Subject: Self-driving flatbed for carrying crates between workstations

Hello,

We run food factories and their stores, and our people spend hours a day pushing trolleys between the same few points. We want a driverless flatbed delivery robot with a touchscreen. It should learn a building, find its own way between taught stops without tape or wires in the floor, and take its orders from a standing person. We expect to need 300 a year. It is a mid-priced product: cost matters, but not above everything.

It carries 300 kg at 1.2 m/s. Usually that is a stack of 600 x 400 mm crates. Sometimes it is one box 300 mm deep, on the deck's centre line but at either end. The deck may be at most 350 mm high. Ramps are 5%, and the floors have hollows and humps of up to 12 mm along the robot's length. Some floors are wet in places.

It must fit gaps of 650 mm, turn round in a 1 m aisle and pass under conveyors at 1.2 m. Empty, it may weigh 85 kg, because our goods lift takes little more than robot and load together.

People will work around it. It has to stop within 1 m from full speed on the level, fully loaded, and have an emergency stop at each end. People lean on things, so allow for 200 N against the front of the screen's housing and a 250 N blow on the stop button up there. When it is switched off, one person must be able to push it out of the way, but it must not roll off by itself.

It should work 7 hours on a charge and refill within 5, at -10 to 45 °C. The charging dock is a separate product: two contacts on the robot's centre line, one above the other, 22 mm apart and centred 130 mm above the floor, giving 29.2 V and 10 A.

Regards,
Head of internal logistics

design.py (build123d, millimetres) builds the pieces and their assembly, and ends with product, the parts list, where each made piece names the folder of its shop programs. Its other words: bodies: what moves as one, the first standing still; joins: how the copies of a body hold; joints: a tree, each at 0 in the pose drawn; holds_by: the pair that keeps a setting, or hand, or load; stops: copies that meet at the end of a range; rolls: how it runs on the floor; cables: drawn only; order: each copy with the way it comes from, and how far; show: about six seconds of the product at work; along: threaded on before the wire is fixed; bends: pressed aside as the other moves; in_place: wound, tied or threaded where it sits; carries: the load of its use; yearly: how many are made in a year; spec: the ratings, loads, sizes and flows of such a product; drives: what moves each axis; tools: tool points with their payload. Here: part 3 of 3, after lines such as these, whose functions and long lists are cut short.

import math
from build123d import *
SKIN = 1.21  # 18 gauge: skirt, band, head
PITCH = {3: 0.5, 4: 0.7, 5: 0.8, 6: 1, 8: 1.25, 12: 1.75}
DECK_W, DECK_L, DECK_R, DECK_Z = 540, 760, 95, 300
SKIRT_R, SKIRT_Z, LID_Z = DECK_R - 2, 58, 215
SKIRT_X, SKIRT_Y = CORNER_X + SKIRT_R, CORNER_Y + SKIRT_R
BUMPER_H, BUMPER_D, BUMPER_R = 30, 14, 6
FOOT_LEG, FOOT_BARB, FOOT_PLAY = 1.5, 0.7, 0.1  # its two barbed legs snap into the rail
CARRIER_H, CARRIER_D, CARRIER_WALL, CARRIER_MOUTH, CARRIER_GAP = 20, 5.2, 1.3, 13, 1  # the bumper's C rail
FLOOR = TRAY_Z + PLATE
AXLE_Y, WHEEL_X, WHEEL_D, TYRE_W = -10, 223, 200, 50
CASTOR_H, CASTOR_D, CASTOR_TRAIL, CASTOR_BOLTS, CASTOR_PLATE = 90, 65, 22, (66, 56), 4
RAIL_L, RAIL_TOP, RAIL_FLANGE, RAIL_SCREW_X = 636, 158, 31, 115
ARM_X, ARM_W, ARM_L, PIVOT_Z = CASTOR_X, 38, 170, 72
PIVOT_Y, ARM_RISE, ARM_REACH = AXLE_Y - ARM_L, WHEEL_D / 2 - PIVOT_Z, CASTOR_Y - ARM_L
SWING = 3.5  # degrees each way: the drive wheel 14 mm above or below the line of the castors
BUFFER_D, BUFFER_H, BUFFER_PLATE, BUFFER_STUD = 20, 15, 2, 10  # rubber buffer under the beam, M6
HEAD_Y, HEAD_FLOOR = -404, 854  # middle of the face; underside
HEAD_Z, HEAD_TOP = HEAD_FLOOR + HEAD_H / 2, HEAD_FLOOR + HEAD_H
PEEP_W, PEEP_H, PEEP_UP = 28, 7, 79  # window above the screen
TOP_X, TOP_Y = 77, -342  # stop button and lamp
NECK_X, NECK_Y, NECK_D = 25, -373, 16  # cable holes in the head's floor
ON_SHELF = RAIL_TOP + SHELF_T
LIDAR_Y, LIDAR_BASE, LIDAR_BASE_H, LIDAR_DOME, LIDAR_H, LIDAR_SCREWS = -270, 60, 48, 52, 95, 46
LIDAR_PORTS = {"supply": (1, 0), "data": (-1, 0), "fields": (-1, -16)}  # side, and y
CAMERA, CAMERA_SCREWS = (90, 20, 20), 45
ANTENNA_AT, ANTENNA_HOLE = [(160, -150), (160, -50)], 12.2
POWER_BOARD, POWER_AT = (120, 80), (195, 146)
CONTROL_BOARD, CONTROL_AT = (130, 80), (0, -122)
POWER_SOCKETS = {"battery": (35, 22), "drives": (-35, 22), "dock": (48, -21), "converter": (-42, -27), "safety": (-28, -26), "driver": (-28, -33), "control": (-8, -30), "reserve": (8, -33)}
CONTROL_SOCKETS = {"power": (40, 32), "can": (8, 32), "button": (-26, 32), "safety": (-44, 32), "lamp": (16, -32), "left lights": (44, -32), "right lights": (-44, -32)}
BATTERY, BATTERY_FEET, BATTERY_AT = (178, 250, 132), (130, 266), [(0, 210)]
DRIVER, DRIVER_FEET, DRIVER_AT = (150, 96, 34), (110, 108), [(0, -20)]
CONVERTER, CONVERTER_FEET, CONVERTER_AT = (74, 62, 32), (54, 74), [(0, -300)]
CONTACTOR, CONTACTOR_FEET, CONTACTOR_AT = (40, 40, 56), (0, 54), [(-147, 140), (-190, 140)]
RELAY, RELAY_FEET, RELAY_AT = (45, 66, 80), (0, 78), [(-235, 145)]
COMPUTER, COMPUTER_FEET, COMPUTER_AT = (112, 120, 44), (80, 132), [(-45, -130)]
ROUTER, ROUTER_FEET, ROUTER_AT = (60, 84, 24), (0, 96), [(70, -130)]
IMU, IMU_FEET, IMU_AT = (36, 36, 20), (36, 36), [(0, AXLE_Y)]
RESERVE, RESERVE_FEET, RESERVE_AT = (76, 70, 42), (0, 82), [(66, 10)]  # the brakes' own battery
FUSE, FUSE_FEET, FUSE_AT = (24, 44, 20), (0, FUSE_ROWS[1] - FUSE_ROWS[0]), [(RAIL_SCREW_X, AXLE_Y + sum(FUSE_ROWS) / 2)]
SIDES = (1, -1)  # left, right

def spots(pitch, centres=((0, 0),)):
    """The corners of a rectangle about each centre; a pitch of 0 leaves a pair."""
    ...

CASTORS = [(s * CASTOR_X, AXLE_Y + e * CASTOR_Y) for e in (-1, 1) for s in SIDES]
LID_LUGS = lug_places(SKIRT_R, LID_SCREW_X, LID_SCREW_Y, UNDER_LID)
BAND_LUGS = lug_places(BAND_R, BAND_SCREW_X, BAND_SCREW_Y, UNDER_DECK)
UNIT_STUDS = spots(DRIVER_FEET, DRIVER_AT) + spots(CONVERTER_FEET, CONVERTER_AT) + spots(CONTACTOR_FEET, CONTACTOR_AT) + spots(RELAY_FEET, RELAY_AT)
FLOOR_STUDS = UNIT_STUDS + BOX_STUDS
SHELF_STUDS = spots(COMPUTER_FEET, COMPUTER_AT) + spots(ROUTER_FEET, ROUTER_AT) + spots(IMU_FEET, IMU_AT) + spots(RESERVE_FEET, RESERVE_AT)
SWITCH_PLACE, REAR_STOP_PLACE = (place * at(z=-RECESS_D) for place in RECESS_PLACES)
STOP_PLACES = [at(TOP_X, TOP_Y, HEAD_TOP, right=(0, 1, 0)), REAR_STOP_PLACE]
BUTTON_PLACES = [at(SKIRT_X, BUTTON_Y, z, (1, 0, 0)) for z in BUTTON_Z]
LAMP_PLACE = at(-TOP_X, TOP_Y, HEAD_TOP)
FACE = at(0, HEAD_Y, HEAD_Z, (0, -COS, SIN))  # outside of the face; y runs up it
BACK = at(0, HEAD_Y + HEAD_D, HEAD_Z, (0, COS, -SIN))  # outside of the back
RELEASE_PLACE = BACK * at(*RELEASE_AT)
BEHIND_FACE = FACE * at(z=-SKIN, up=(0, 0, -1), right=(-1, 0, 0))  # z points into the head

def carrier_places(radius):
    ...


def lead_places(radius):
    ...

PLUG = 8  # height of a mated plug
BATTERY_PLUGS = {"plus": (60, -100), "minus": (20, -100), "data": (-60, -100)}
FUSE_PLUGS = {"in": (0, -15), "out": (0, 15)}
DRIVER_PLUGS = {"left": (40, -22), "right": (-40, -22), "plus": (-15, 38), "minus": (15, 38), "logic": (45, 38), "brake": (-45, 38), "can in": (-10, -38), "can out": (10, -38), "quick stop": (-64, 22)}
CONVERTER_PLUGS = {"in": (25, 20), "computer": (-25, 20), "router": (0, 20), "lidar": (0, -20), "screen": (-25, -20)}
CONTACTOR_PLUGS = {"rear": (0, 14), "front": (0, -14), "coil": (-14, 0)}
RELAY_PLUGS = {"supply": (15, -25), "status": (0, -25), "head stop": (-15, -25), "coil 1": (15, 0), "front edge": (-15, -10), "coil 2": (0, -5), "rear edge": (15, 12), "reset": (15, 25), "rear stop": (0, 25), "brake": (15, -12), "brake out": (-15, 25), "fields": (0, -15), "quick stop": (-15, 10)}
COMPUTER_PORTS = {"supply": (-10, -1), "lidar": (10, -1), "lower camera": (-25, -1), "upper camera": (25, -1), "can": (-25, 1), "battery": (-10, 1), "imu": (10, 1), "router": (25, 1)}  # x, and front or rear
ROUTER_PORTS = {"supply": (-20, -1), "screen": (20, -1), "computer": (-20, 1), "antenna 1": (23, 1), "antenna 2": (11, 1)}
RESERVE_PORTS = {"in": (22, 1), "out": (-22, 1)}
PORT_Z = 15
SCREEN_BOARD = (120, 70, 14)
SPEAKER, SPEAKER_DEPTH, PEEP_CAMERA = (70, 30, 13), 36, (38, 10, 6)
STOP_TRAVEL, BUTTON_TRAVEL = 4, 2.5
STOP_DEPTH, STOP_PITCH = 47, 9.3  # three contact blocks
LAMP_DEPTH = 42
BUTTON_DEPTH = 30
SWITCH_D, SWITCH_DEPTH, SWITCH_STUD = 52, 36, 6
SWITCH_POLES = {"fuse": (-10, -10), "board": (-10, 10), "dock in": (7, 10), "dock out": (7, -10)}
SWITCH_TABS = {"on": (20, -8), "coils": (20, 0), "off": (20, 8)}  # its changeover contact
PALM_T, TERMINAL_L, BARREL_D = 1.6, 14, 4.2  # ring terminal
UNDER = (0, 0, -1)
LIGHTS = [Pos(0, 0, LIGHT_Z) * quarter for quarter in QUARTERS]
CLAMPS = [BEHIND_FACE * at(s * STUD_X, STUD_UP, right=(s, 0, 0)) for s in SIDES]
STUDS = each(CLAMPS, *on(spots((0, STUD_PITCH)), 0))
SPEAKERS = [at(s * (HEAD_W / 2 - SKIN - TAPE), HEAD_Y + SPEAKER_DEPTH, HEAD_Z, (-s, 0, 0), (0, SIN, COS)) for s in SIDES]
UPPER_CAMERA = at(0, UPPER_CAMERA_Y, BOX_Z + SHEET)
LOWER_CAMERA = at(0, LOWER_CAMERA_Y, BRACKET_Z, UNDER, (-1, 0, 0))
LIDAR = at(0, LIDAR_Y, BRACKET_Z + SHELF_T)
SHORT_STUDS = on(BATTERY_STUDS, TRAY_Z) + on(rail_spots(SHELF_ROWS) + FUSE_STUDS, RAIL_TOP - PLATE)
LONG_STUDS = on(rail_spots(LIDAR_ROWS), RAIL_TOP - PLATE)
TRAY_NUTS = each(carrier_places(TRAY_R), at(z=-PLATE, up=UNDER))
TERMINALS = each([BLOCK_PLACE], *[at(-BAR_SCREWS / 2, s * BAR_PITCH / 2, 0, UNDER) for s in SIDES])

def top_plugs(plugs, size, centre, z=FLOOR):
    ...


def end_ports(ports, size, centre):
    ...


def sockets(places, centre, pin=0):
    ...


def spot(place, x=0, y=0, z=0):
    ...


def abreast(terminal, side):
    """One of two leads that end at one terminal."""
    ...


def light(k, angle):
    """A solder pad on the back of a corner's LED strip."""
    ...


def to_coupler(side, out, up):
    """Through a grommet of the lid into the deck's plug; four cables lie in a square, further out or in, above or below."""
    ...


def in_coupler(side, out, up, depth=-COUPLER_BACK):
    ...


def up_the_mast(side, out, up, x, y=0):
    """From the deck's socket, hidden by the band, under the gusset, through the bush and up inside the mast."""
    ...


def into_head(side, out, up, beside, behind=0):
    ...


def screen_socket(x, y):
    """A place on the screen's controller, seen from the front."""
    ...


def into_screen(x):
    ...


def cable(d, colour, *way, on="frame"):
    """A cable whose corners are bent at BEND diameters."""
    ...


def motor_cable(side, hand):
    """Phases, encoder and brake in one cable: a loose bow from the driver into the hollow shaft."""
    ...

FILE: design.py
BEND, MOTOR_LEAD, LANE, MAST_LANE, UNDER_GUSSET = 3.3, 8, 4.5, 7, 266
RETURN_LANE = (1, -2.6, 0)  # the brake release's lead from the head stop to the main switch: through the left plug, inboard of its other four
XT60, XT30 = 3.6, 2.5  # the pins lie so far from a plug's middle
TO_BATTERY, TO_FUSE = top_plugs(BATTERY_PLUGS, BATTERY, BATTERY_AT[0]), top_plugs(FUSE_PLUGS, FUSE, FUSE_AT[0], RAIL_TOP)
TO_DRIVER, TO_CONVERTER, TO_RELAY = top_plugs(DRIVER_PLUGS, DRIVER, DRIVER_AT[0]), top_plugs(CONVERTER_PLUGS, CONVERTER, CONVERTER_AT[0]), top_plugs(RELAY_PLUGS, RELAY, RELAY_AT[0])
TO_CONTACTOR = [top_plugs(CONTACTOR_PLUGS, CONTACTOR, centre) for centre in CONTACTOR_AT]
TO_COMPUTER, TO_ROUTER = end_ports(COMPUTER_PORTS, COMPUTER, COMPUTER_AT[0]), end_ports(ROUTER_PORTS, ROUTER, ROUTER_AT[0])
TO_RESERVE = end_ports(RESERVE_PORTS, RESERVE, RESERVE_AT[0])
TO_BRAKE = [(x - s * 4.5, y, z - PLUG / 2) for s, (x, y, z) in zip(SIDES, (TO_DRIVER["left"], TO_DRIVER["right"]))]  # the coils' cores leave the motor plugs here
TO_POWER, TO_CONTROL = sockets(POWER_SOCKETS, POWER_AT), sockets(CONTROL_SOCKETS, CONTROL_AT)
PLUS, MINUS = ({**sockets(POWER_SOCKETS, POWER_AT, -s * XT60), "dock": sockets(POWER_SOCKETS, POWER_AT, s * XT30)["dock"]} for s in SIDES)
TO_SWITCH = {name: spot(SWITCH_PLACE, x, y, -SWITCH_DEPTH - SWITCH_STUD) for name, (x, y) in {**SWITCH_POLES, **SWITCH_TABS}.items()}
TO_DOCK = [spot(place, TERMINAL_L, 0, BARREL_D / 2) for place in TERMINALS]
TO_LIDAR = {name: spot(LIDAR, s * (LIDAR_BASE / 2 + PLUG), y, PORT_Z) for name, (s, y) in LIDAR_PORTS.items()}
TO_CAMERA = [spot(place, 0, CAMERA[1] / 2, CAMERA[2] / 2) for place in (LOWER_CAMERA, UPPER_CAMERA)]
TO_IMU = (IMU_AT[0][0] - IMU[0] / 2 - PLUG, IMU_AT[0][1], ON_SHELF + IMU[2] / 2)
TO_ANTENNA = [(x, y, LID_Z - 8) for x, y in ANTENNA_AT]
TO_EDGE = [spot(place) for place in lead_places(SKIRT_R + CARRIER_D + FOOT_PLAY)]
TO_RELEASE, BEHIND_RELEASE = ([spot(RELEASE_PLACE, 0, y, -BUTTON_DEPTH - lead) for y in (3, -3)] for lead in (0, 14))
TO_BUTTON = [spot(place, z=-BUTTON_DEPTH) for place in BUTTON_PLACES]
TO_STOP, TO_LAMP = [spot(place, STOP_PITCH / 2 + 1, 0, -STOP_DEPTH) for place in STOP_PLACES], spot(LAMP_PLACE, z=-LAMP_DEPTH)
TO_THIRD = [[spot(place, -STOP_PITCH, y, -STOP_DEPTH) for y in (12, -12)] for place in STOP_PLACES]  # both terminals of each stop's third contact

# Rails
#   25.6 V, 20 A (45 A peak): battery, 60 A fuse, first pole of the main switch, power board (shunt), two contactors in series, servo driver; 8 mm2, XT60
#   29.2 V, 10 A: dock contacts, second pole of the main switch, 15 A fuse and ideal diode on the power board; 2.5 mm2, XT30. It needs nothing from
#     the battery, so a flat battery is charged too; nothing flows back, so the contacts are dead off the dock; switched off, the robot is dead on it too
#     the battery's own 100 W heater takes it first, until the cells are at 10 degrees
#   25.6 V, always on, 2 A fuse: control board, and the charger of the brake release battery
#   25.6 V, switched by the control board, which sheds them on the dock and when the battery runs low: converter 7.5 A; safety relay and the driver's logic 3 A
#   12 V, 10 A from the converter: computer 20 W, touchscreen 8 W, router 4 W, lidar 4 W
#   5 V, 0.5 A from each USB port: depth cameras and IMU on the computer, face camera on the touchscreen; 5 V and 3.3 V on the control board
# Drives
#   left and right hub motor: servo driver A and B, 15 A, 30 A peak; one orange cable each, with phases 3 x 2.5 mm2, encoder and Hall sensors
#   the driver's logic has its own supply, so encoders and CAN stay alive through a stop, and it precharges its link before a reset
# Spring brakes, orange; 24 V 0.5 A each, in the motors' cables; the main switch's changeover contact gives the coils to one of two feeds
#   switched on: the driver's brake output, through an instant contact of the safety relay; the brake release button does nothing
#   switched off, to push the robot away: brake release battery, third contact of the rear stop, brake release button (only while it is held),
#     third contact of the head stop: up through the right deck plug, back through the left. Letting go, either stop or turning the main switch
#     puts the brakes back on. The coils return by the driver's 0 V, which the brake release battery shares through its charging lead
# Stop circuit, yellow
#   inputs of the safety relay: head stop and rear stop (two NC channels each), front and rear safety edge (8k2), the lidar's two field outputs,
#     the driver's speed and direction outputs, and the reset button. By speed and direction it selects the lidar's protective field:
#     1.2 m ahead of the bumper up to 1.2 m/s; 0.2 m ahead, behind or all round up to 0.3 m/s, which is the limit in reverse; none up to 0.05 m/s, for docking
#   instant outputs: the brakes fall in, and the driver's quick stop adds the motors' torque up to 1.5 m/s2 (stop category 1 of IEC 60204-1)
#   outputs delayed by 1.2 s: both contactor coils; the contactors are watched by their mirror contacts; its status goes to J7 of the control board
# Control board: start button J6, buzzer lamp J3, corner lights J4 and J5, battery current, dock and the switched rail J1, CAN J2
# Data: CAN (violet) from the computer through the driver to the control board; Ethernet (blue) to lidar, router and the touchscreen's own computer;
#   RS485 to the battery's BMS; coaxial leads from the router to both antennas; the speakers hang on the touchscreen's amplifier
# Service: two push-pull plugs in the lidar's gap and four screws free the deck with its mast; the rest is reached under the lid, the castors from below
# Ties hold the harness to the rails every 150 mm; only those in the head's neck are drawn
cables = [
    # Main circuit, 8 mm2
    cable(6, "red", TO_BATTERY["plus"], "z207 x y", TO_FUSE["in"]),
    cable(6, "red", TO_FUSE["out"], "z207 y254 x,y300,z", TO_SWITCH["fuse"]),
    cable(6, "red", TO_SWITCH["board"], "y x", PLUS["battery"]),
    cable(6, "black", TO_BATTERY["minus"], "z206 y x108 z166 x", MINUS["battery"]),
    cable(6, "red", PLUS["drives"], "z94 x132,z122 z182 x48 x36,y x", TO_CONTACTOR[1]["rear"]),
    cable(6, "red", TO_CONTACTOR[1]["front"], "z130 x", TO_CONTACTOR[0]["front"]),
    cable(6, "red", TO_CONTACTOR[0]["rear"], "z146 x-100 z106 y x", TO_DRIVER["plus"]),
    cable(6, "black", MINUS["drives"], "z106 x104 y x", TO_DRIVER["minus"]),
    motor_cable(1, "left"), motor_cable(-1, "right"),
    # To the deck's two plugs
    cable(4, "yellow", TO_RELAY["head stop"], "z196 x180 y x", *to_coupler(1, -1, 1)),
    cable(4, "blue", TO_ROUTER["screen"], "y-200 x y", *to_coupler(1, 1, -1)),
    cable(4, "black", TO_COMPUTER["upper camera"], "y-213 x160 x176,y x", *to_coupler(1, -1, -1)),
    cable(3, "black", TO_CONTROL["left lights"], "z110 y-213 z170 y-192 x z190 y", *to_coupler(1, 1, 1)),
    cable(3, "orange", TO_SWITCH["off"], "y290 x186 z202 y250 x180,y236 y x", *to_coupler(*RETURN_LANE)),
    cable(4, "black", TO_CONVERTER["screen"], "z154 y-348 x y", *to_coupler(-1, 1, -1)),
    cable(3, "black", TO_CONTROL["lamp"], "z100 y-213 z122 y-220,z138 z170 x-176 x-184,y x", *to_coupler(-1, -1, 1)),
    cable(3, "black", TO_CONTROL["right lights"], "z126 y-130 x y", *to_coupler(-1, 1, 1)),
    cable(3, "orange", TO_THIRD[1][1], "y285 z200 y250 x-180,y236 y x", *to_coupler(-1, -1, -1)),
    # Up the mast
    cable(4, "yellow", *into_head(1, -1, 1, 1), (TOP_X, TOP_Y, HEAD_Z + 15), TO_STOP[0]),
    cable(4, "blue", *into_head(1, 1, -1, -1), *into_screen(NECK_X - LANE / 2)),
    cable(4, "black", *up_the_mast(1, -1, -1, 0), "z", TO_CAMERA[1]),
    cable(3, "orange", *into_head(*RETURN_LANE, 0, 1.2), (NECK_X, NECK_Y + 4, HEAD_FLOOR + 36), f"x,y{TOP_Y - 20},z{HEAD_Z + 5}", TO_THIRD[0][1]),
    cable(4, "black", *into_head(-1, 1, -1, -1), *into_screen(LANE / 2 - NECK_X)),
    cable(3, "black", *into_head(-1, -1, 1, 0.85, -0.75), (-TOP_X, TOP_Y, HEAD_Z + 15), TO_LAMP),
    cable(3, "orange", *into_head(-1, -1, -1, 0.85, 0.75), (-30, NECK_Y + 4, HEAD_FLOOR + 36), (-66, NECK_Y - 18, HEAD_FLOOR + 40), BEHIND_RELEASE[0], TO_RELEASE[0]),
    # In the head
    cable(3, "orange", TO_RELEASE[1], BEHIND_RELEASE[1], (-66, NECK_Y - 6, HEAD_Z - 15), (0, NECK_Y + 20, HEAD_Z + 5), "x,y", TO_THIRD[0][0]),
    *[cable(2.5, "grey", screen_socket(s * SCREEN_BOARD[0] / 2, 0), screen_socket(s * 75, 0), spot(place, z=SPEAKER[2] + 15), spot(place, z=SPEAKER[2])) for s, place in zip(SIDES, SPEAKERS)],
    cable(2.5, "black", screen_socket(0, SCREEN_BOARD[1] / 2), screen_socket(0, PEEP_UP), spot(BEHIND_FACE, 0, PEEP_UP, PEEP_CAMERA[2])),
    # Corner lights
    cable(3, "black", in_coupler(1, 1, 1), "y-332", light(0, -10)),
    cable(3, "black", light(0, 30), "x235 y", light(2, -30)),
    cable(3, "black", in_coupler(-1, 1, 1), "y-332", light(1, 10)),
    cable(3, "black", light(1, -30), "x-235 y", light(3, 30)),
    # Charging and supplies
    cable(4, "red", TO_DOCK[0], "x0 x24,y352 x120 y280 x,z", TO_SWITCH["dock in"]),
    cable(4, "red", TO_SWITCH["dock out"], "y255 x200 z125 y x", PLUS["dock"]),
    cable(4, "black", TO_DOCK[1], "x0 x24,y352 x100 y x", MINUS["dock"]),
    cable(5, "black", TO_POWER["converter"], "z114 y24 x y", TO_CONVERTER["in"]),
    cable(5, "grey", TO_POWER["control"], "z122 x100 y-52 x y", TO_CONTROL["power"]),
    cable(4, "black", TO_POWER["safety"], "z72 y136,z92 z182 x-56 x-76,y x", TO_RELAY["supply"]),
    cable(3, "black", TO_POWER["driver"], "z98 x100 y x", TO_DRIVER["logic"]),
    cable(3, "black", TO_POWER["reserve"], "z x108 y72 x", TO_RESERVE["in"]),
    cable(4, "black", TO_CONVERTER["computer"], "z112 x y-217 z", TO_COMPUTER["supply"]),
    cable(3, "black", TO_CONVERTER["router"], "z154 x y-227 z206 y-192 z", TO_ROUTER["supply"]),
    cable(3, "black", TO_CONVERTER["lidar"], "z150 x56 y-224 z y", TO_LIDAR["supply"]),
    # Stop circuit
    cable(4, "yellow", TO_RELAY["rear stop"], "z x", TO_STOP[1]),
    cable(3, "yellow", TO_RELAY["front edge"], "z152 x-136 y-344 x-64 z x", TO_EDGE[0]),
    cable(3, "yellow", TO_RELAY["rear edge"], "z142 x-196 y364 z x", TO_EDGE[1]),
    cable(3, "yellow", TO_RELAY["coil 1"], "z142 x", TO_CONTACTOR[0]["coil"]),
    cable(3, "yellow", TO_RELAY["coil 2"], "z146 x", TO_CONTACTOR[1]["coil"]),
    cable(3, "yellow", TO_RELAY["reset"], "z150 x-136 z210 y x220 z", TO_BUTTON[1]),
    cable(4, "yellow", TO_RELAY["fields"], "z176 x-146 y-170 x-136,y-200 y,z190 x-66 x-48,z", TO_LIDAR["fields"]),
    cable(4, "yellow", TO_RELAY["quick stop"], "z205 x y72 z130 y", TO_DRIVER["quick stop"]),
    cable(3, "grey", TO_RELAY["status"], "z189 x y76 z118 y", TO_CONTROL["safety"]),
    # Brakes
    cable(3, "orange", TO_RELAY["brake"], "z142 x-100 y z98 x", TO_DRIVER["brake"]),
    cable(3, "orange", TO_RELAY["brake out"], "z191 y296 x140 x,y280 z", TO_SWITCH["on"]),
    cable(3, "orange", TO_RESERVE["out"], "y62 y80,z189 y280 x z", TO_THIRD[1][0]),
    *[cable(3, "orange", abreast(TO_SWITCH["coils"], s), f"y{272 - 1.6 * s} z206 x{3 * s} y64 z y", plug) for s, plug in zip(SIDES, TO_BRAKE)],
    # Data
    cable(3, "grey", TO_CONTROL["button"], "z154 y80 z x180 y212 x224 y", TO_BUTTON[0]),
    cable(4, "violet", TO_COMPUTER["can"], "y68 x z122 y", TO_DRIVER["can in"]),
    cable(4, "violet", TO_DRIVER["can out"], "z102 y", TO_CONTROL["can"]),
    cable(3, "grey", TO_BATTERY["data"], "z194 y80 y60,z y-8 x,y-16", TO_COMPUTER["battery"]),
    cable(3, "black", TO_COMPUTER["imu"], "y-48 x-48,y-36 y", TO_IMU),
    cable(4, "blue", TO_COMPUTER["router"], "y-44 x", TO_ROUTER["computer"]),
    cable(4, "blue", TO_COMPUTER["lidar"], "y-216 z206 y x-68 z", TO_LIDAR["data"]),
    cable(4, "black", TO_COMPUTER["lower camera"], "y-336 z122 x z", TO_CAMERA[0]),
    # The antennas' leads lie in loose loops, so that the lid lifts clear of the posts before they are unplugged
    cable(3, "black", TO_ROUTER["antenna 1"], "y-68 x128 y0 x150 y-120 x,y-136 y", TO_ANTENNA[0]),
    cable(3, "black", TO_ROUTER["antenna 2"], "y-56 x116 y40 x y", TO_ANTENNA[1]),
]


# ================================================================ product
def n(name, last, first=1):
    return [f"{name}-{k}" for k in range(first, last + 1)]


def made(name, material, finish, **more):
    return {name: {"folder": name.lower().replace(" ", "_"), "material": material, "finish": finish, **more}}


def bought(name, sold_as, material, finish, grams, *threads, **more):
    return {name: {"bought": sold_as, "material": material, "finish": finish, "grams": grams, **({"threads": list(threads)} if threads else {}), **more}}


def standard(sold_as, *names, finish="zinc steel"):
    return {name: {"bought": sold_as, "finish": finish} for name in names}


def thread(male, d, z0, z1, pitch=None, x=0, y=0):
    return {"male": male, "d": d, "pitch": pitch or PITCH[d], "from": [x, y, z0], "to": [x, y, z1]}


def flange_nuts(sold_as, d, high, grams, *names):
    return {name: bought(name, sold_as, "steel, class 8", "zinc steel", grams, thread(False, d, 0, high))[name] for name in names}


def put(copies, way=(0, 0, 1), travel=60):
    return {"put": [copies] if isinstance(copies, str) else copies, "from": list(way), "travel": travel}


def thread_in(copy, *path):
    """A piece that goes in by several straight moves, given from its place outward."""
    return {"put": [copy] if isinstance(copy, str) else copy, "path": [list(move) for move in path]}


def along(copies, places, sign=1, travel=30):
    """One step for each copy, along the z of its place."""
    return [put(copy, sign * place.z_axis.direction, travel) for copy, place in zip(copies, places)]


def inward(copies, places, travel=40):
    """One step for each copy, from behind the wall that the x of its place faces."""
    return [put(copy, -place.x_axis.direction, travel) for copy, place in zip(copies, places)]


def group(name, first, *steps):
    return {"group": name, "steps": [{"put": [first]}, *steps]}


def hub(k, turning):
    rings = n("Hub bearing outer ring" if turning else "Hub bearing inner ring", 2 * k, 2 * k - 1)
    names = ("Hub motor rotor", "Hub inner cover", "Hub outer cover", "Hub shaft seal", "Brake disc", "Encoder ring", "Drive tyre") if turning else ("Hub motor shaft", "Hub motor stator", "Hub motor winding", "Brake body", "Encoder reader")
    return [f"{name}-{k}" for name in names] + rings


def band_half(place):
    return f"Light band-{1 + (place.position.Y > 0)}"


def rail_studs(side):
    kinds = (("Short stud", SHORT_STUDS), ("Long stud", LONG_STUDS))
    return [f"{name}-{k}" for name, places in kinds for k, place in enumerate(places, 1) if place.position.Z > FLOOR and place.position.X * side > 0]


def castor_wheels(k):
    return n("Castor wheel", 2 * k, 2 * k - 1)


WHITE, BLACK = "#f1f0ea paint", "#16171b paint"
STEEL, MILD, ALLOY, SOFT_ALLOY = "steel DC01", "mild steel S235", "aluminium 6061-T6", "aluminium 5052-H32"
HUB = "8 inch hub servo motor 24 V 250 W, 14 N m, direct drive, encoder 4096 with Hall sensors, spring brake 16 N m with suppressor, IP65, for a wheel load of 1500 N"
CASTOR = "twin-wheel AGV swivel castor 65, height 90, ball bearings, polyurethane, 200 kg"
STOP = "low emergency stop switch for a 22 mm hole, metal collar, mushroom 40, latching, three NC contacts"
LAMP = "buzzer signal lamp 22 mm, LED, 24 V, red"
BUTTON = "flat metal push button switch for a 16 mm hole, spring return, lit cap 24 V, 3 A"
SWITCH = "battery main switch 48 V, rotary, two poles 63 A, with an auxiliary changeover contact 5 A, panel hole 22"
SCANNER = "lidar laser scanner 360 degrees, 40 m, 12 V 4 W, Ethernet, selectable protective fields with two switching outputs"
SCREEN = "touchscreen 10.1 inch 1280 x 800 with Android computer, Ethernet, USB host, amplifier and self-adhesive gasket, 12 V 8 W"
RELEASE = "flat metal push button switch for a 16 mm hole, spring return, one NO contact, 24 V, 3 A"
BUFFER = "rubber buffer 20 x 15, type D, one stud M6 x 10, 55 Shore A, 100 N/mm"
COUPLER = "keyed hybrid circular connector, size 23, push-pull latch, signal contacts 8 A with shielded data pairs, panel socket M20 and cable plug with gland"
PUCK = "puck antenna Wi-Fi and 4G, M12 stud"
HANDS = ("left", "right")
CASTOR_NAMES = [f"{end} {hand} castor" for end in ("front", "rear") for hand in HANDS]
FLOOR_UNITS, ON_FLOOR, ALL_UNITS = len(UNIT_STUDS), len(FLOOR_STUDS), len(FLOOR_STUDS + SHELF_STUDS)
IN_TRAY = n("Board standoff", 8) + n("Unit stud", ON_FLOOR) + n("Short stud", 4)
REARWARD, FORWARD = (0, 1, 0), (0, -1, 0)
OUT_OF_HEAD, OUT_OF_BODY = (0, 130, 0), (0, 0, 110)
BUTTONS = [*[(name, f"Emergency stop collar-{k}", f"Emergency stop button-{k}", STOP_PLACES[k - 1], STOP_TRAVEL) for k, name in enumerate(("head stop", "rear stop"), 1)],
           *[(name, f"Push button-{k}", f"Push button cap-{k}", BUTTON_PLACES[k - 1], BUTTON_TRAVEL) for k, name in enumerate(("start button", "reset button"), 1)],
           ("brake release", "Brake release button-1", "Brake release cap-1", RELEASE_PLACE, BUTTON_TRAVEL)]

product = {
    "name": "AGV delivery robot with touchscreen",
    "yearly": 300,
    "pieces": {
        **made("Floor tray", MILD, BLACK), **made("Chassis rail", MILD, BLACK), **made("Castor tower", MILD, BLACK),
        **made("Bulkhead", MILD, BLACK), **made("Rocker axle", "structural steel S355", BLACK), **made("Post beam", MILD, BLACK), **made("Post seat", MILD, BLACK),
        **made("Post", "free-cutting steel 11SMnPb30", "zinc steel"), **made("Front post", "free-cutting steel 11SMnPb30", "zinc steel"),
        **made("Swing arm", ALLOY, "aluminium"), **made("Axle cap", "structural steel S355", "zinc steel"), **made("Castor pad", MILD, "zinc steel"),
        **made("Left wheel box", SOFT_ALLOY, "aluminium"), **made("Right wheel box", SOFT_ALLOY, "aluminium"),
        **made("Computer shelf", SOFT_ALLOY, "aluminium"), **made("Lidar bracket", SOFT_ALLOY, "aluminium"),
        **made("Power board", "FR4", "green"), **made("Control board", "FR4", "green"),
        **made("Contact block", "acetal (POM)", "black plastic"), **made("Charging contact", "copper", "nickel"),
        **made("Skirt", STEEL, WHITE), **made("Stop recess", STEEL, WHITE), **made("Cover lug", STEEL, WHITE), **made("Lid", SOFT_ALLOY, WHITE),
        **made("Bumper rail", "aluminium 6063-T6", "aluminium"),
        **made("Frame side tube", MILD, BLACK), **made("Frame cross tube", MILD, BLACK), **made("Mast backing plate", MILD, BLACK),
        **made("Mast gusset", MILD, BLACK), **made("Crush sleeve", MILD, BLACK), **made("Coupler tab", MILD, BLACK),
        **made("Light band", STEEL, WHITE), **made("Corner lens", "acrylic", "#4f7dff plastic"), **made("Deck", ALLOY, "#0d0f18 paint"), **made("Load stop", ALLOY, "aluminium"),
        **made("Mast flange", MILD, WHITE), **made("Mast channel", STEEL, WHITE), **made("Mast front", STEEL, WHITE), **made("Mast cap", MILD, WHITE),
        **made("Head wrap", STEEL, WHITE), **made("Head face", STEEL, WHITE), **made("Head back", STEEL, WHITE),
        **made("Head foot plate", MILD, WHITE), **made("Head top plate", STEEL, WHITE),
        **made("Head frame", STEEL, WHITE), **made("Screen clamp", "galvanised steel DX51D", "zinc steel"),

        **bought("Hub motor shaft", HUB, "steel", "steel", 210), **bought("Hub motor stator", HUB, "electrical steel", "dark grey steel", 1250),
        **bought("Hub motor winding", HUB, "copper", "copper", 480), **bought("Hub motor rotor", HUB, "steel with NdFeB magnets", "blackened steel", 950),
        **bought("Hub inner cover", HUB, "aluminium", "aluminium", 240), **bought("Hub outer cover", HUB, "aluminium", "aluminium", 250),
        **bought("Hub bearing inner ring", HUB, "bearing steel", "steel", 22), **bought("Hub bearing outer ring", HUB, "bearing steel", "steel", 46),
        **bought("Hub shaft seal", HUB, "rubber NBR", "black rubber", 5), **bought("Drive tyre", HUB, "polyurethane", "dark grey rubber", 450),
        **bought("Brake body", HUB, "steel", "zinc steel", 480), **bought("Brake disc", HUB, "steel with linings", "dark grey steel", 60),
        **bought("Encoder reader", HUB, "FR4", "green", 15), **bought("Encoder ring", HUB, "ferrite on steel", "black ferrite", 25),
        **bought("Castor plate", CASTOR, "steel", "zinc steel", 260), **bought("Castor fork", CASTOR, "steel", "zinc steel", 260),
        **bought("Castor wheel", CASTOR, "polyurethane", "#d9701c rubber", 90),
        **bought("Pivot bush", "flanged composite bush 25 x 28 x 16.5, flange 35", "mild steel strip with sintered bronze and PTFE lining", "tin-plated steel", 19),
        **bought("Pivot shim", "shim ring 25 x 35 x 1, steel, DIN 988", "steel", "steel", 3.7),
        **bought("Circlip", "shaft circlip DIN 471 25 x 1.2, groove 23.9 x 1.3", "spring steel", "blackened spring steel", 1.8, flexible=True),
        **bought("Buffer stud, thread lock", BUFFER, "steel", "zinc steel", 7, thread(True, 6, 0, -BUFFER_STUD)), **bought("Rubber buffer", BUFFER, "rubber CR", "black rubber", 5.5, flexible=True),
        **bought("Wheel box seal", "push-on edge seal with a sponge top, for 1.5 mm sheet, 370 long", "rubber EPDM", "black rubber", 12, flexible=True),

        **bought("Battery", "LiFePO4 battery pack 25.6 V 40 Ah with BMS protection, thermistor and a heater fed by the charger, 60 A", "cells in an ABS case", "#27457a plastic", 8500),
        **bought("Brake release battery", "LiFePO4 buffer battery 25.6 V 1.1 Ah with its own 0.2 A charger, BMS protection, thermistor and 3 A fuse", "cells in an ABS case", "#27457a plastic", 390),
        **bought("Main fuse", "MIDI fuse 60 A 58 V in a covered holder", "pa6", "black plastic", 45),
        **bought("Servo driver", "dual servo motor driver 24 V, 2 x 15 A, 2 x 30 A peak, CAN, brake output, quick stop input, speed and direction outputs, separate logic supply, built-in precharge", "aluminium", "black aluminium", 430),
        **bought("Converter", "DC-DC converter 24 V to 12 V 10 A, fused outputs", "aluminium", "aluminium", 260),
        **bought("Contactor", "DC contactor 80 A, coil 24 V 2 W with suppressor, mirror contact", "pa6", "black plastic", 150),
        **bought("Safety relay", "configurable safety relay 24 V 3 W, inputs for two stop channels, two 8k2 edges, scanner and speed, field selection outputs, two instant and two off-delayed safety contacts, manual reset", "pa6", "yellow plastic", 260),
        **bought("Computer", "fanless x86 navigation computer 12 V 20 W, CAN, Ethernet, USB", "aluminium", "black aluminium", 650),
        **bought("Router", "industrial router Wi-Fi and 4G, 12 V 4 W, two antenna sockets", "aluminium", "dark grey paint", 150),
        **bought("Inertial sensor", "IMU, 6 axes, USB 5 V", "aluminium", "aluminium", 50),
        **bought("Lidar", SCANNER, "aluminium", "black aluminium", 190, *[thread(False, 3, 0, 6, x=x, y=y) for x, y in spots((LIDAR_SCREWS, LIDAR_SCREWS))]),
        **bought("Lidar window", SCANNER, "pc", "#1d4f80 plastic", 50),
        **bought("Depth camera", "depth camera 2 m, USB 5 V 2 W", "aluminium", "black aluminium", 60, *[thread(False, 3, 0, 6, x=x) for x, _ in spots((CAMERA_SCREWS, 0))]),
        **bought("Face camera", "camera module 2 MP, USB 5 V, self-adhesive", "pc", "black plastic", 4),
        **bought("Touchscreen", SCREEN, "glass", "#0b1226 plastic", 420), **bought("Touchscreen controller", SCREEN, "galvanised steel", "zinc steel", 130),
        **bought("Speaker", "enclosed loudspeaker 70 x 30 x 13, 8 ohm, 3 W, self-adhesive gasket", "abs", "black plastic", 25),
        **bought("Corner LED strip", "flexible COB LED strip 24 V 1 W, blue, 110 long, with a clear polyurethane coat", "polyurethane", "white plastic", 4),
        **bought("Bumper safety edge", "safety edge 30 x 14 with a clip foot for a 20 mm C rail, 8k2, with lead, 1260 long", "rubber EPDM", "black rubber", 320, flexible=True),
        **bought("Antenna", PUCK, "abs", "black plastic", 30, thread(True, 12, 0, -8, 1)), **bought("Antenna nut", PUCK, "brass", "nickel", 2, thread(False, 12, 0, 3, 1)),
        **bought("Grommet", "push-in rubber grommet for a 35 mm hole, bore 28, 1.5 mm panel", "rubber", "black rubber", 5, flexible=True),
        **bought("Neck grommet", "rubber grommet for a 16 mm hole, 16 x 12, 1.5 mm panel", "rubber", "black rubber", 1.3, flexible=True),
        **bought("Lead bush", "slit nylon snap bush for a 6 mm hole, bore 4, 3 mm panel", "pa6", "white plastic", 0.2, flexible=True),
        **bought("Mast bush", "slit nylon snap bush for a 28 mm hole, bore 25, 6.4 mm panel", "pa6", "black plastic", 2, flexible=True),
        **bought("Neck tie", "cable tie 3.6 x 140, nylon, 180 N", "pa66", "natural white nylon", 0.4, flexible=True),
        **bought("Ring terminal", "bare ring terminal 2.5 mm2, M4", "copper, tinned", "tin", 1.2),
        **bought("Deck socket", COUPLER, "zinc", "nickel", 55, thread(True, 20, 0, -12, 1.5)),
        **bought("Deck socket nut", COUPLER, "brass", "nickel", 6, thread(False, 20, 0, 4, 1.5)), **bought("Deck plug", COUPLER, "zinc", "nickel", 75),
        **bought("Terminal sleeve", "brass spacer sleeve for M4, 6 x 4.5 x 6", "brass", "brass", 0.6),
        **bought("Emergency stop collar", STOP, "zinc", "chrome", 25, thread(True, 22, 0, -13, 1.5)), **bought("Emergency stop button", STOP, "pa6", "#d8322a plastic", 14),
        **bought("Emergency stop nut", STOP, "pa6", "grey plastic", 4, thread(False, 22, -SKIN, -SKIN - 6, 1.5)), **bought("Emergency stop contacts", STOP, "pa6", "grey plastic", 38),
        **bought("Buzzer lamp", LAMP, "pa6", "#3a0a0c plastic", 14, thread(True, 22, 0, -20, 1.5)), **bought("Buzzer lamp lens", LAMP, "pc", "#7d0d14 plastic", 4),
        **bought("Buzzer lamp nut", LAMP, "pa6", "black plastic", 2, thread(False, 22, -SKIN, -SKIN - 6, 1.5)),
        **bought("Push button", BUTTON, "stainless steel 304", "stainless steel", 14, thread(True, 16, 0, -15, 1)), **bought("Push button cap", BUTTON, "stainless steel 304", "#4a4f78 plastic", 3),
        **bought("Push button nut", BUTTON, "brass", "nickel", 2, thread(False, 16, 0, 3, 1)),
        **bought("Brake release button", RELEASE, "stainless steel 304", "stainless steel", 16, thread(True, 16, 0, -15, 1)), **bought("Brake release cap", RELEASE, "stainless steel 304", "stainless steel", 3),
        **bought("Brake release nut", RELEASE, "brass", "nickel", 2, thread(False, 16, 0, 3, 1)),
        **bought("Main switch", SWITCH, "pa6", "black plastic", 150, thread(True, 22, 0, 5, 1.5)), **bought("Main switch nut", SWITCH, "pa6", "black plastic", 7, thread(False, 22, 0, 4.5, 1.5)),
        **bought("Main switch shaft", SWITCH, "brass", "brass", 14, thread(False, 3, 3.2, -2.8)), **bought("Main switch knob", SWITCH, "pa6", "red plastic", 6),
        **bought("Knob screw", SWITCH, "steel", "zinc steel", 0.5, thread(True, 3, 0, -6)),

        **standard("ISO4762 M6x20", "Axle cap screw, thread lock"), **standard("ISO4762 M8x16", "Castor screw, thread lock"),
        **standard("ISO4762 M8x30", "Pad screw, thread lock"), **standard("ISO7089 M8", "Pad washer"),
        **standard("ISO7380 M3x6", "Board screw, thread lock", "Lidar screw, thread lock", "Camera screw, thread lock"),
        **standard("ISO7380 M4x8", "Lid screw, thread lock", "Back screw, thread lock"),
        **standard("ISO7380 M4x10", "Contact screw, thread lock", "Bumper rail screw, thread lock"), **standard("ISO7380 M4x12", "Terminal screw, thread lock"),
        **standard("ISO7380 M5x10", "Head screw, thread lock"), **standard("ISO7380 M5x16", "Mast screw, thread lock", "Load stop screw, thread lock"),
        **standard("ISO10642 M4x10", "Band screw, thread lock", finish="blackened steel"),
        **standard("ISO10642 M6x20", "Deck screw, thread lock", finish="blackened steel"),
        **standard("CLINCH M4", "Clinch nut"), **standard("STANDOFF M3x10", "Board standoff"), **standard("ISO4035 M5", "Levelling nut"),
        **standard("STUD M4x12", "Unit stud", "Block stud"), **standard("STUD M5x12", "Short stud"), **standard("STUD M5x16", "Long stud"),
        **bought("Castor weld nut", "hexagon weld nut M8, DIN 929, plain steel", MILD, BLACK, 6, thread(False, 8, -0.9, 6.5)),
        **flange_nuts("serrated flange nut M4, class 8, zinc plated", 4, 4.6, 1.5, "Unit nut", "Clamp nut", "Block nut"),
        **flange_nuts("serrated flange nut M5, class 8, zinc plated, DIN 6923", 5, 5, 2.1, "Battery nut", "Shelf nut"),
        **bought("Weld stud", "weld stud M4 x 8, ISO 13918 PT, steel 4.8, copper plated", MILD, "copper plated steel", 0.73, thread(True, 4, 1.2, 8)),
    },
    "bodies": {
        "frame": ["Floor tray-1"],
        **{f"{hand} arm": [*[f"{name}-{k}" for name in ("Swing arm", "Axle cap", "Castor pad", "Castor plate", "Buffer stud, thread lock", "Rubber buffer")], *n("Castor screw, thread lock", 4 * k, 4 * k - 3), *hub(k, False),
                           *[copy for name in ("Pivot bush", "Axle cap screw, thread lock", "Pad washer", "Pad screw, thread lock") for copy in n(name, 2 * k, 2 * k - 1)]] for k, hand in enumerate(HANDS, 1)},
        **{f"{hand} wheel": hub(k, True) for k, hand in enumerate(HANDS, 1)},
        **{f"{name} fork": [f"Castor fork-{k}"] for k, name in enumerate(CASTOR_NAMES, 1)},
        **{f"{name} wheels": castor_wheels(k) for k, name in enumerate(CASTOR_NAMES, 1)},
        **{name: [cap] for name, _, cap, _, _ in BUTTONS}, "switch knob": ["Main switch shaft-1", "Main switch knob-1", "Knob screw-1"],
    },
    "joins": [
        # MIG: the chassis and the deck frame
        *[[copy, "Floor tray-1", "weld"] for copy in n("Chassis rail", 2) + n("Castor tower", 2) + n("Bulkhead", 4)],
        *[[f"Castor tower-{k}", other, "weld"] for k in (1, 2) for other in (f"Chassis rail-{k}", f"Bulkhead-{k + 2}", f"Post seat-{k}")],
        *[[f"Chassis rail-{k}", other, "weld"] for k in (1, 2) for other in ("Rocker axle-1", "Post beam-1", f"Bulkhead-{k}")],
        *[[cross, side, "weld"] for cross in n("Frame cross tube", 3) for side in n("Frame side tube", 2)],
        *[["Mast backing plate-1", tube, "weld"] for tube in ("Frame cross tube-1", *n("Frame side tube", 2))],
        *[[gusset, other, "weld"] for gusset in n("Mast gusset", 2) for other in ("Mast backing plate-1", "Frame cross tube-1")],
        *[[f"Coupler tab-{k}", f"Frame side tube-{3 - k}", "weld"] for k in (1, 2)],
        *[[f"Crush sleeve-{k}", f"Frame side tube-{1 + k % 2}", "weld"] for k in range(1, 5)],  # on top only, ground flush
        # TIG, ground flush where it shows: mast, head, band and recess; the seams that shut skirt and head wrap are drawn as open root gaps
        ["Mast front-1", "Mast channel-1", "weld"], *[[wall, end, "weld"] for wall in ("Mast channel-1", "Mast front-1") for end in ("Mast flange-1", "Mast cap-1")],
        ["Head face-1", "Head wrap-1", "weld"], ["Head frame-1", "Head wrap-1", "weld"], ["Light band-1", "Light band-2", "weld"], *[[pan, "Skirt-1", "weld"] for pan in n("Stop recess", 2)],
        # spot, projection and stud welds
        *[[nut, f"Castor tower-{1 + k // 4}", "weld"] for k, nut in enumerate(n("Castor weld nut", 8))],
        *[[plate, wall, "weld"] for plate in ("Head foot plate-1", "Head top plate-1") for wall in ("Head wrap-1", "Head face-1")],  # tacked to the face
        *[[lug, "Skirt-1", "weld"] for lug in n("Cover lug", 8)], *[[lug, band_half(place), "weld"] for lug, place in zip(n("Cover lug", 16, 9), BAND_LUGS)],
        *[[stud, "Head face-1", "weld"] for stud in n("Weld stud", 4)],
        *[[nut, sheet, "press"] for nut, sheet in zip(n("Clinch nut", 32), n("Cover lug", 16) + ["Head frame-1"] * 4 + ["Floor tray-1"] * 12)],
        *[[stud, "Skirt-1", "press"] for stud in n("Block stud", 4)],
        *[[copy, "Floor tray-1", "press"] for copy in IN_TRAY], *[[stud, "Computer shelf-1", "press"] for stud in n("Unit stud", ALL_UNITS, ON_FLOOR + 1)],
        *[[stud, f"Chassis rail-{k}", "press"] for k, s in enumerate(SIDES, 1) for stud in rail_studs(s)],
        *[[f"Pivot bush-{k}", f"Swing arm-{(k + 1) // 2}", "press"] for k in range(1, 5)],  # sold oversize for H7, drawn at the nominal size
        *[[f"Hub motor shaft-{k}", f"Axle cap-{k}", "clamp"] for k in (1, 2)],  # screws at 10 N m
        # each LED strip lies face on against its lens, on clear transfer tape
        *[[f"Corner lens-{k}", other, "glue"] for k, place in enumerate(LIGHTS, 1) for other in (band_half(place), f"Corner LED strip-{k}")],
        *[[speaker, "Head wrap-1", "glue"] for speaker in n("Speaker", 2)], *[[unit, "Head face-1", "glue"] for unit in ("Face camera-1", "Touchscreen-1")],  # on adhesive gaskets that aren't drawn
        *[[grommet, "Lid-1", "snap"] for grommet in n("Grommet", 2)], *[[grommet, "Head wrap-1", "snap"] for grommet in n("Neck grommet", 2)],
        *[[f"Bumper safety edge-{k}", f"Bumper rail-{k}", "snap"] for k in (1, 2)], *[[f"Wheel box seal-{k}", f"{hand.title()} wheel box-1", "clamp"] for k, hand in enumerate(HANDS, 1)],
        *[[bush, "Floor tray-1", "snap"] for bush in n("Lead bush", 2)], ["Mast bush-1", "Mast backing plate-1", "snap"],
    ],
    "joints": [
        *[{"name": f"{hand} suspension", "type": "hinge", "on": "frame", "moves": f"{hand} arm", "at": [s * ARM_X, PIVOT_Y, PIVOT_Z], "axis": [1, 0, 0], "range": [-SWING, SWING]} for s, hand in zip(SIDES, HANDS)],
        *[{"name": f"{hand} drive", "type": "hinge", "on": f"{hand} arm", "moves": f"{hand} wheel", "at": [s * WHEEL_X, AXLE_Y, WHEEL_D / 2], "axis": [1, 0, 0]} for s, hand in zip(SIDES, HANDS)],
        *[{"name": f"{name} swivel", "type": "hinge", "on": body, "moves": f"{name} fork", "at": [x, y, CASTOR_H], "axis": [0, 0, 1]}
          for name, body, (x, y) in zip(CASTOR_NAMES, ("left arm", "right arm", "frame", "frame"), CASTORS)],
        *[{"name": f"{name} roll", "type": "hinge", "on": f"{name} fork", "moves": f"{name} wheels", "at": [x, y + CASTOR_TRAIL, CASTOR_D / 2], "axis": [1, 0, 0]} for name, (x, y) in zip(CASTOR_NAMES, CASTORS)],
        *[{"name": f"press {name}", "type": "slide", "on": "frame", "moves": name, "at": list(place.position), "axis": list(-place.z_axis.direction), "range": [0, travel],
           "holds_by": [body, cap]} for name, body, cap, place, travel in BUTTONS],  # springs inside return them; only a stop latches, and is freed by a twist
        {"name": "main switch", "type": "hinge", "on": "frame", "moves": "switch knob", "at": list(SWITCH_PLACE.position), "axis": [0, 1, 0], "range": [0, 90], "holds_by": ["Main switch-1", "Main switch shaft-1"]},
    ],
    "stops": [stop for k, hand in enumerate(HANDS, 1) for stop in (
        {"joint": f"{hand} suspension", "at": SWING, "between": [f"Swing arm-{k}", f"Bulkhead-{k}"]},
        {"joint": f"{hand} suspension", "at": -SWING, "between": [f"Swing arm-{k}", "Post beam-1"]})],
    "bends": [[buffer, "Post beam-1"] for buffer in n("Rubber buffer", 2)],
    "drives": [{"joint": f"{hand} drive", "by": [f"Hub motor stator-{k}", f"Hub motor rotor-{k}"], "rated": 14, "peak": 28, "speed": 690, "brake": True} for k, hand in enumerate(HANDS, 1)],  # at 15 and 30 A; 1.2 m/s
    "rolls": {"along": [0, -1, 0], "wheels": [*[[f"{hand} drive", f"Drive tyre-{k}"] for k, hand in enumerate(HANDS, 1)], *[[f"{name} roll", *castor_wheels(k)] for k, name in enumerate(CASTOR_NAMES, 1)]]},
    "tools": [{"on": "Deck-1", "at": [0, 0, DECK_Z], "payload_kg": 300}],
    "carries": [{"on": ["Deck-1"], "newtons": 2940}],
    "cables": cables,
    "order": [  # each weldment is powder coated before anything is screwed, snapped or glued to it
        {"put": ["Floor tray-1"]}, put(IN_TRAY, UNDER, 20), *along(n("Clinch nut", 32, 21), TRAY_NUTS, travel=10),
        *[step for k in (1, 2) for step in (group(f"tower {k}", f"Castor tower-{k}", put(n("Castor weld nut", 4 * k, 4 * k - 3), travel=10), put(f"Post seat-{k}")), put(f"@tower {k}", travel=80))],
        put(n("Bulkhead", 4), travel=80),
        group("right rail", "Chassis rail-2", put(rail_studs(-1), UNDER, 20)),
        group("ladder", "Chassis rail-1", put(rail_studs(1), UNDER, 20), put(["Rocker axle-1", "Post beam-1"], (-1, 0, 0), 110), put("@right rail", (-1, 0, 0), 110)), put("@ladder", travel=80),
        put(n("Front post", 2) + n("Post", 2)),
        *[step for k, s in enumerate(SIDES, 1) for step in (
            group(f"arm {k}", f"Swing arm-{k}", put(f"Pivot bush-{2 * k - 1}", (1, 0, 0), 20), put(f"Pivot bush-{2 * k}", (-1, 0, 0), 20), put(f"Castor pad-{k}", UNDER, 20),
                  put(n("Pad washer", 2 * k, 2 * k - 1), travel=10), put(n("Pad screw, thread lock", 2 * k, 2 * k - 1), travel=35),
                  put([f"Buffer stud, thread lock-{k}", f"Rubber buffer-{k}"], travel=30)),
            thread_in(f"@arm {k}", (s * 48, 0, 0), (0, 0, 150)), put(f"Pivot shim-{k}", (s, 0, 0), 10), put(f"Circlip-{k}", (s, 0, 0), 10),
            put(hub(k, False) + hub(k, True), travel=200))],
        put(n("Axle cap", 2)), put(n("Axle cap screw, thread lock", 4)),
        *[put([f"Castor plate-{k}", f"Castor fork-{k}", *castor_wheels(k)], UNDER, 80) for k in range(1, 5)],
        put(n("Castor screw, thread lock", 16), UNDER, 110),
        put(["Servo driver-1", "Converter-1", "Safety relay-1", *n("Contactor", 2)], travel=170), put(n("Unit nut", FLOOR_UNITS), travel=20),
        put(["Power board-1", "Control board-1"], travel=170), put(n("Board screw, thread lock", 8), travel=20),
        put(["Left wheel box-1", "Right wheel box-1"], travel=170), put(n("Unit nut", ON_FLOOR, FLOOR_UNITS + 1), travel=20), put(n("Wheel box seal", 2), travel=15),
        put(["Battery-1", "Main fuse-1"], travel=140), put(n("Battery nut", 6), travel=20),
        group("lidar", "Lidar bracket-1", put(["Lidar-1", "Lidar window-1"]), put(n("Lidar screw, thread lock", 4), UNDER, 15), put("Depth camera-1", UNDER, 30), put(n("Camera screw, thread lock", 2), travel=15)),
        group("shelf", "Computer shelf-1", put(n("Unit stud", ALL_UNITS, ON_FLOOR + 1), UNDER, 20), put(["Computer-1", "Router-1", "Inertial sensor-1", "Brake release battery-1"]), put(n("Unit nut", ALL_UNITS, ON_FLOOR + 1), travel=20)),
        put(n("Levelling nut", 4), travel=20), put("@lidar"), put("@shelf"), put(n("Shelf nut", 8), travel=20),

        group("contacts", "Contact block-1", put(n("Terminal sleeve", 4), FORWARD, 10), put(n("Charging contact", 2), REARWARD, 15), put(n("Contact screw, thread lock", 2) + n("Ring terminal", 2), FORWARD, 20),
              put(n("Terminal screw, thread lock", 2), FORWARD, 20)),
        group("skirt", "Skirt-1", *inward(n("Cover lug", 8), LID_LUGS), put(n("Clinch nut", 8), UNDER, 10), put(n("Block stud", 4), REARWARD, 20), put(n("Stop recess", 2), FORWARD, 30),
              put("@contacts", FORWARD, 30), put(n("Block nut", 4), FORWARD, 20)),
        put("@skirt", travel=250),
        put("Bumper rail-1", FORWARD, 400), put("Bumper rail-2", REARWARD, 400), *along(n("Bumper rail screw, thread lock", 12), carrier_places(SKIRT_R)),
        *[thread_in(f"Lead bush-{k}", (0, s * 14, 0), (75, 0, 0), (0, 0, 160)) for k, s in enumerate(SIDES, 1)],
        put("Bumper safety edge-1", FORWARD, 400), put("Bumper safety edge-2", REARWARD, 400),
        thread_in(["Main switch-1", "Main switch shaft-1"], (0, -7, 0), OUT_OF_BODY), *[put(f"{name}-1", REARWARD, 20) for name in ("Main switch nut", "Main switch knob", "Knob screw")],
        *[step for k in (1, 2) for step in (put([f"Push button-{k}", f"Push button cap-{k}"], (1, 0, 0), 40), put(f"Push button nut-{k}", (-1, 0, 0), 35))],
        put(["Emergency stop collar-2", "Emergency stop button-2"], REARWARD, 40),
        thread_in("Emergency stop nut-2", (0, -14, 0), OUT_OF_BODY), thread_in("Emergency stop contacts-2", (0, -2, 0), OUT_OF_BODY),
        group("lid", "Lid-1", put(n("Grommet", 2) + n("Antenna", 2), travel=20), put(n("Antenna nut", 2), UNDER, 15)),
        put("@lid", travel=100), put(n("Lid screw, thread lock", 8), travel=20),

        group("deck frame", "Frame cross tube-1", put("Mast backing plate-1", FORWARD), put(n("Mast gusset", 2), UNDER, 40), put("Frame side tube-1", (-1, 0, 0)), put("Frame side tube-2", (1, 0, 0)), put(n("Frame cross tube", 3, 2)),
              put(n("Crush sleeve", 4) + n("Coupler tab", 2), travel=40), put("Mast bush-1", UNDER, 20), put(n("Deck socket", 2), REARWARD, 30), put(n("Deck socket nut", 2), FORWARD, 30)),
        put("@deck frame"),
        group("band", "Light band-1", put("Light band-2", REARWARD), *inward(n("Cover lug", 16, 9), BAND_LUGS), put(n("Clinch nut", 16, 9), UNDER, 10), *inward(n("Corner lens", 4), LIGHTS), *inward(n("Corner LED strip", 4), LIGHTS),
              put("Deck-1"), put(n("Band screw, thread lock", 8), travel=20), put("Load stop-1"), put(n("Load stop screw, thread lock", 2), UNDER, 25)),
        put("@band"), put(n("Deck screw, thread lock", 4), travel=30),

        *[thread_in(f"Deck plug-{k}", (0, 15, 0), (0, 0, -20), (s * 100, 0, 0)) for k, s in enumerate(SIDES, 1)],  # by hand, through the lidar's gap

        group("mast", "Mast channel-1", put("Mast front-1", FORWARD, 80), put("Mast flange-1", UNDER), put("Mast cap-1"),
              thread_in("Depth camera-2", (0, 10, 0), (0, 0, 50)), put(n("Camera screw, thread lock", 4, 3), UNDER, 15)),
        put("@mast"), thread_in(n("Mast screw, thread lock", 2) + n("Mast screw, thread lock", 6, 5), (0, 0, 30), (0, -130, 0)),
        thread_in(n("Mast screw, thread lock", 4, 3) + n("Mast screw, thread lock", 8, 7), (0, 0, 30), (0, 130, 0)),  # over the load stop
        group("head frame", "Head frame-1", put(n("Clinch nut", 20, 17), -BACK.z_axis.direction, 10)),
        group("head", "Head face-1", *along(n("Weld stud", 4), STUDS), put("Head wrap-1", REARWARD, 40), put(["Head foot plate-1", "Head top plate-1"], REARWARD, 90), put("@head frame", REARWARD, 20)),
        put("@head"), thread_in(n("Head screw, thread lock", 4) + n("Neck grommet", 2), (0, 0, 30), OUT_OF_HEAD), {"put": n("Neck tie", 2), "in_place": "tied"},
        thread_in("Face camera-1", (0, 8, -10), OUT_OF_HEAD), thread_in(["Touchscreen-1", "Touchscreen controller-1"], (0, 20, 0), (0, 0, 4), OUT_OF_HEAD),
        *[thread_in(f"Screen clamp-{k}", 12 * place.z_axis.direction, -30 * place.x_axis.direction, OUT_OF_HEAD) for k, place in enumerate(CLAMPS, 1)],
        *along(n("Clamp nut", 4), STUDS, travel=12),
        *[thread_in(f"Speaker-{k}", 30 * place.z_axis.direction, OUT_OF_HEAD) for k, place in enumerate(SPEAKERS, 1)],
        put(["Buzzer lamp-1", "Buzzer lamp lens-1"]), put("Buzzer lamp nut-1", UNDER, 45),
        put(["Emergency stop collar-1", "Emergency stop button-1"], travel=30), put("Emergency stop nut-1", UNDER, 15), thread_in("Emergency stop contacts-1", (0, 0, -8), OUT_OF_HEAD),
        group("head back", "Head back-1", put(["Brake release button-1", "Brake release cap-1"], BACK.z_axis.direction, 40), put("Brake release nut-1", -BACK.z_axis.direction, 35)),
        put("@head back", REARWARD, 50), put(n("Back screw, thread lock", 4), BACK.z_axis.direction, 20),
    ],
    "show": [
        {"light": True, "seconds": 0.5},
        {"move": {"roll": 700}, "seconds": 2},
        {"move": {f"{name} swivel": 180 for name in CASTOR_NAMES}, "seconds": 1},
        {"move": {"roll": 0}, "seconds": 2},
    ],
    "spec": {
        "size": [2 * (SKIRT_X + BUMPER_D), None, HEAD_TOP + 31],
        "grams": 65000,
        "loads": [{"on": "Emergency stop collar-1", "newtons": 250, "way": [0, 0, -1]}, {"on": "Head face-1", "newtons": 200, "way": [0, 1, 0], "at": list(spot(FACE, 0, PEEP_UP + 10))}],
        "volts": 24, "watts": 140, "run_hours": 7, "celsius": [-10, 45],
    },
}
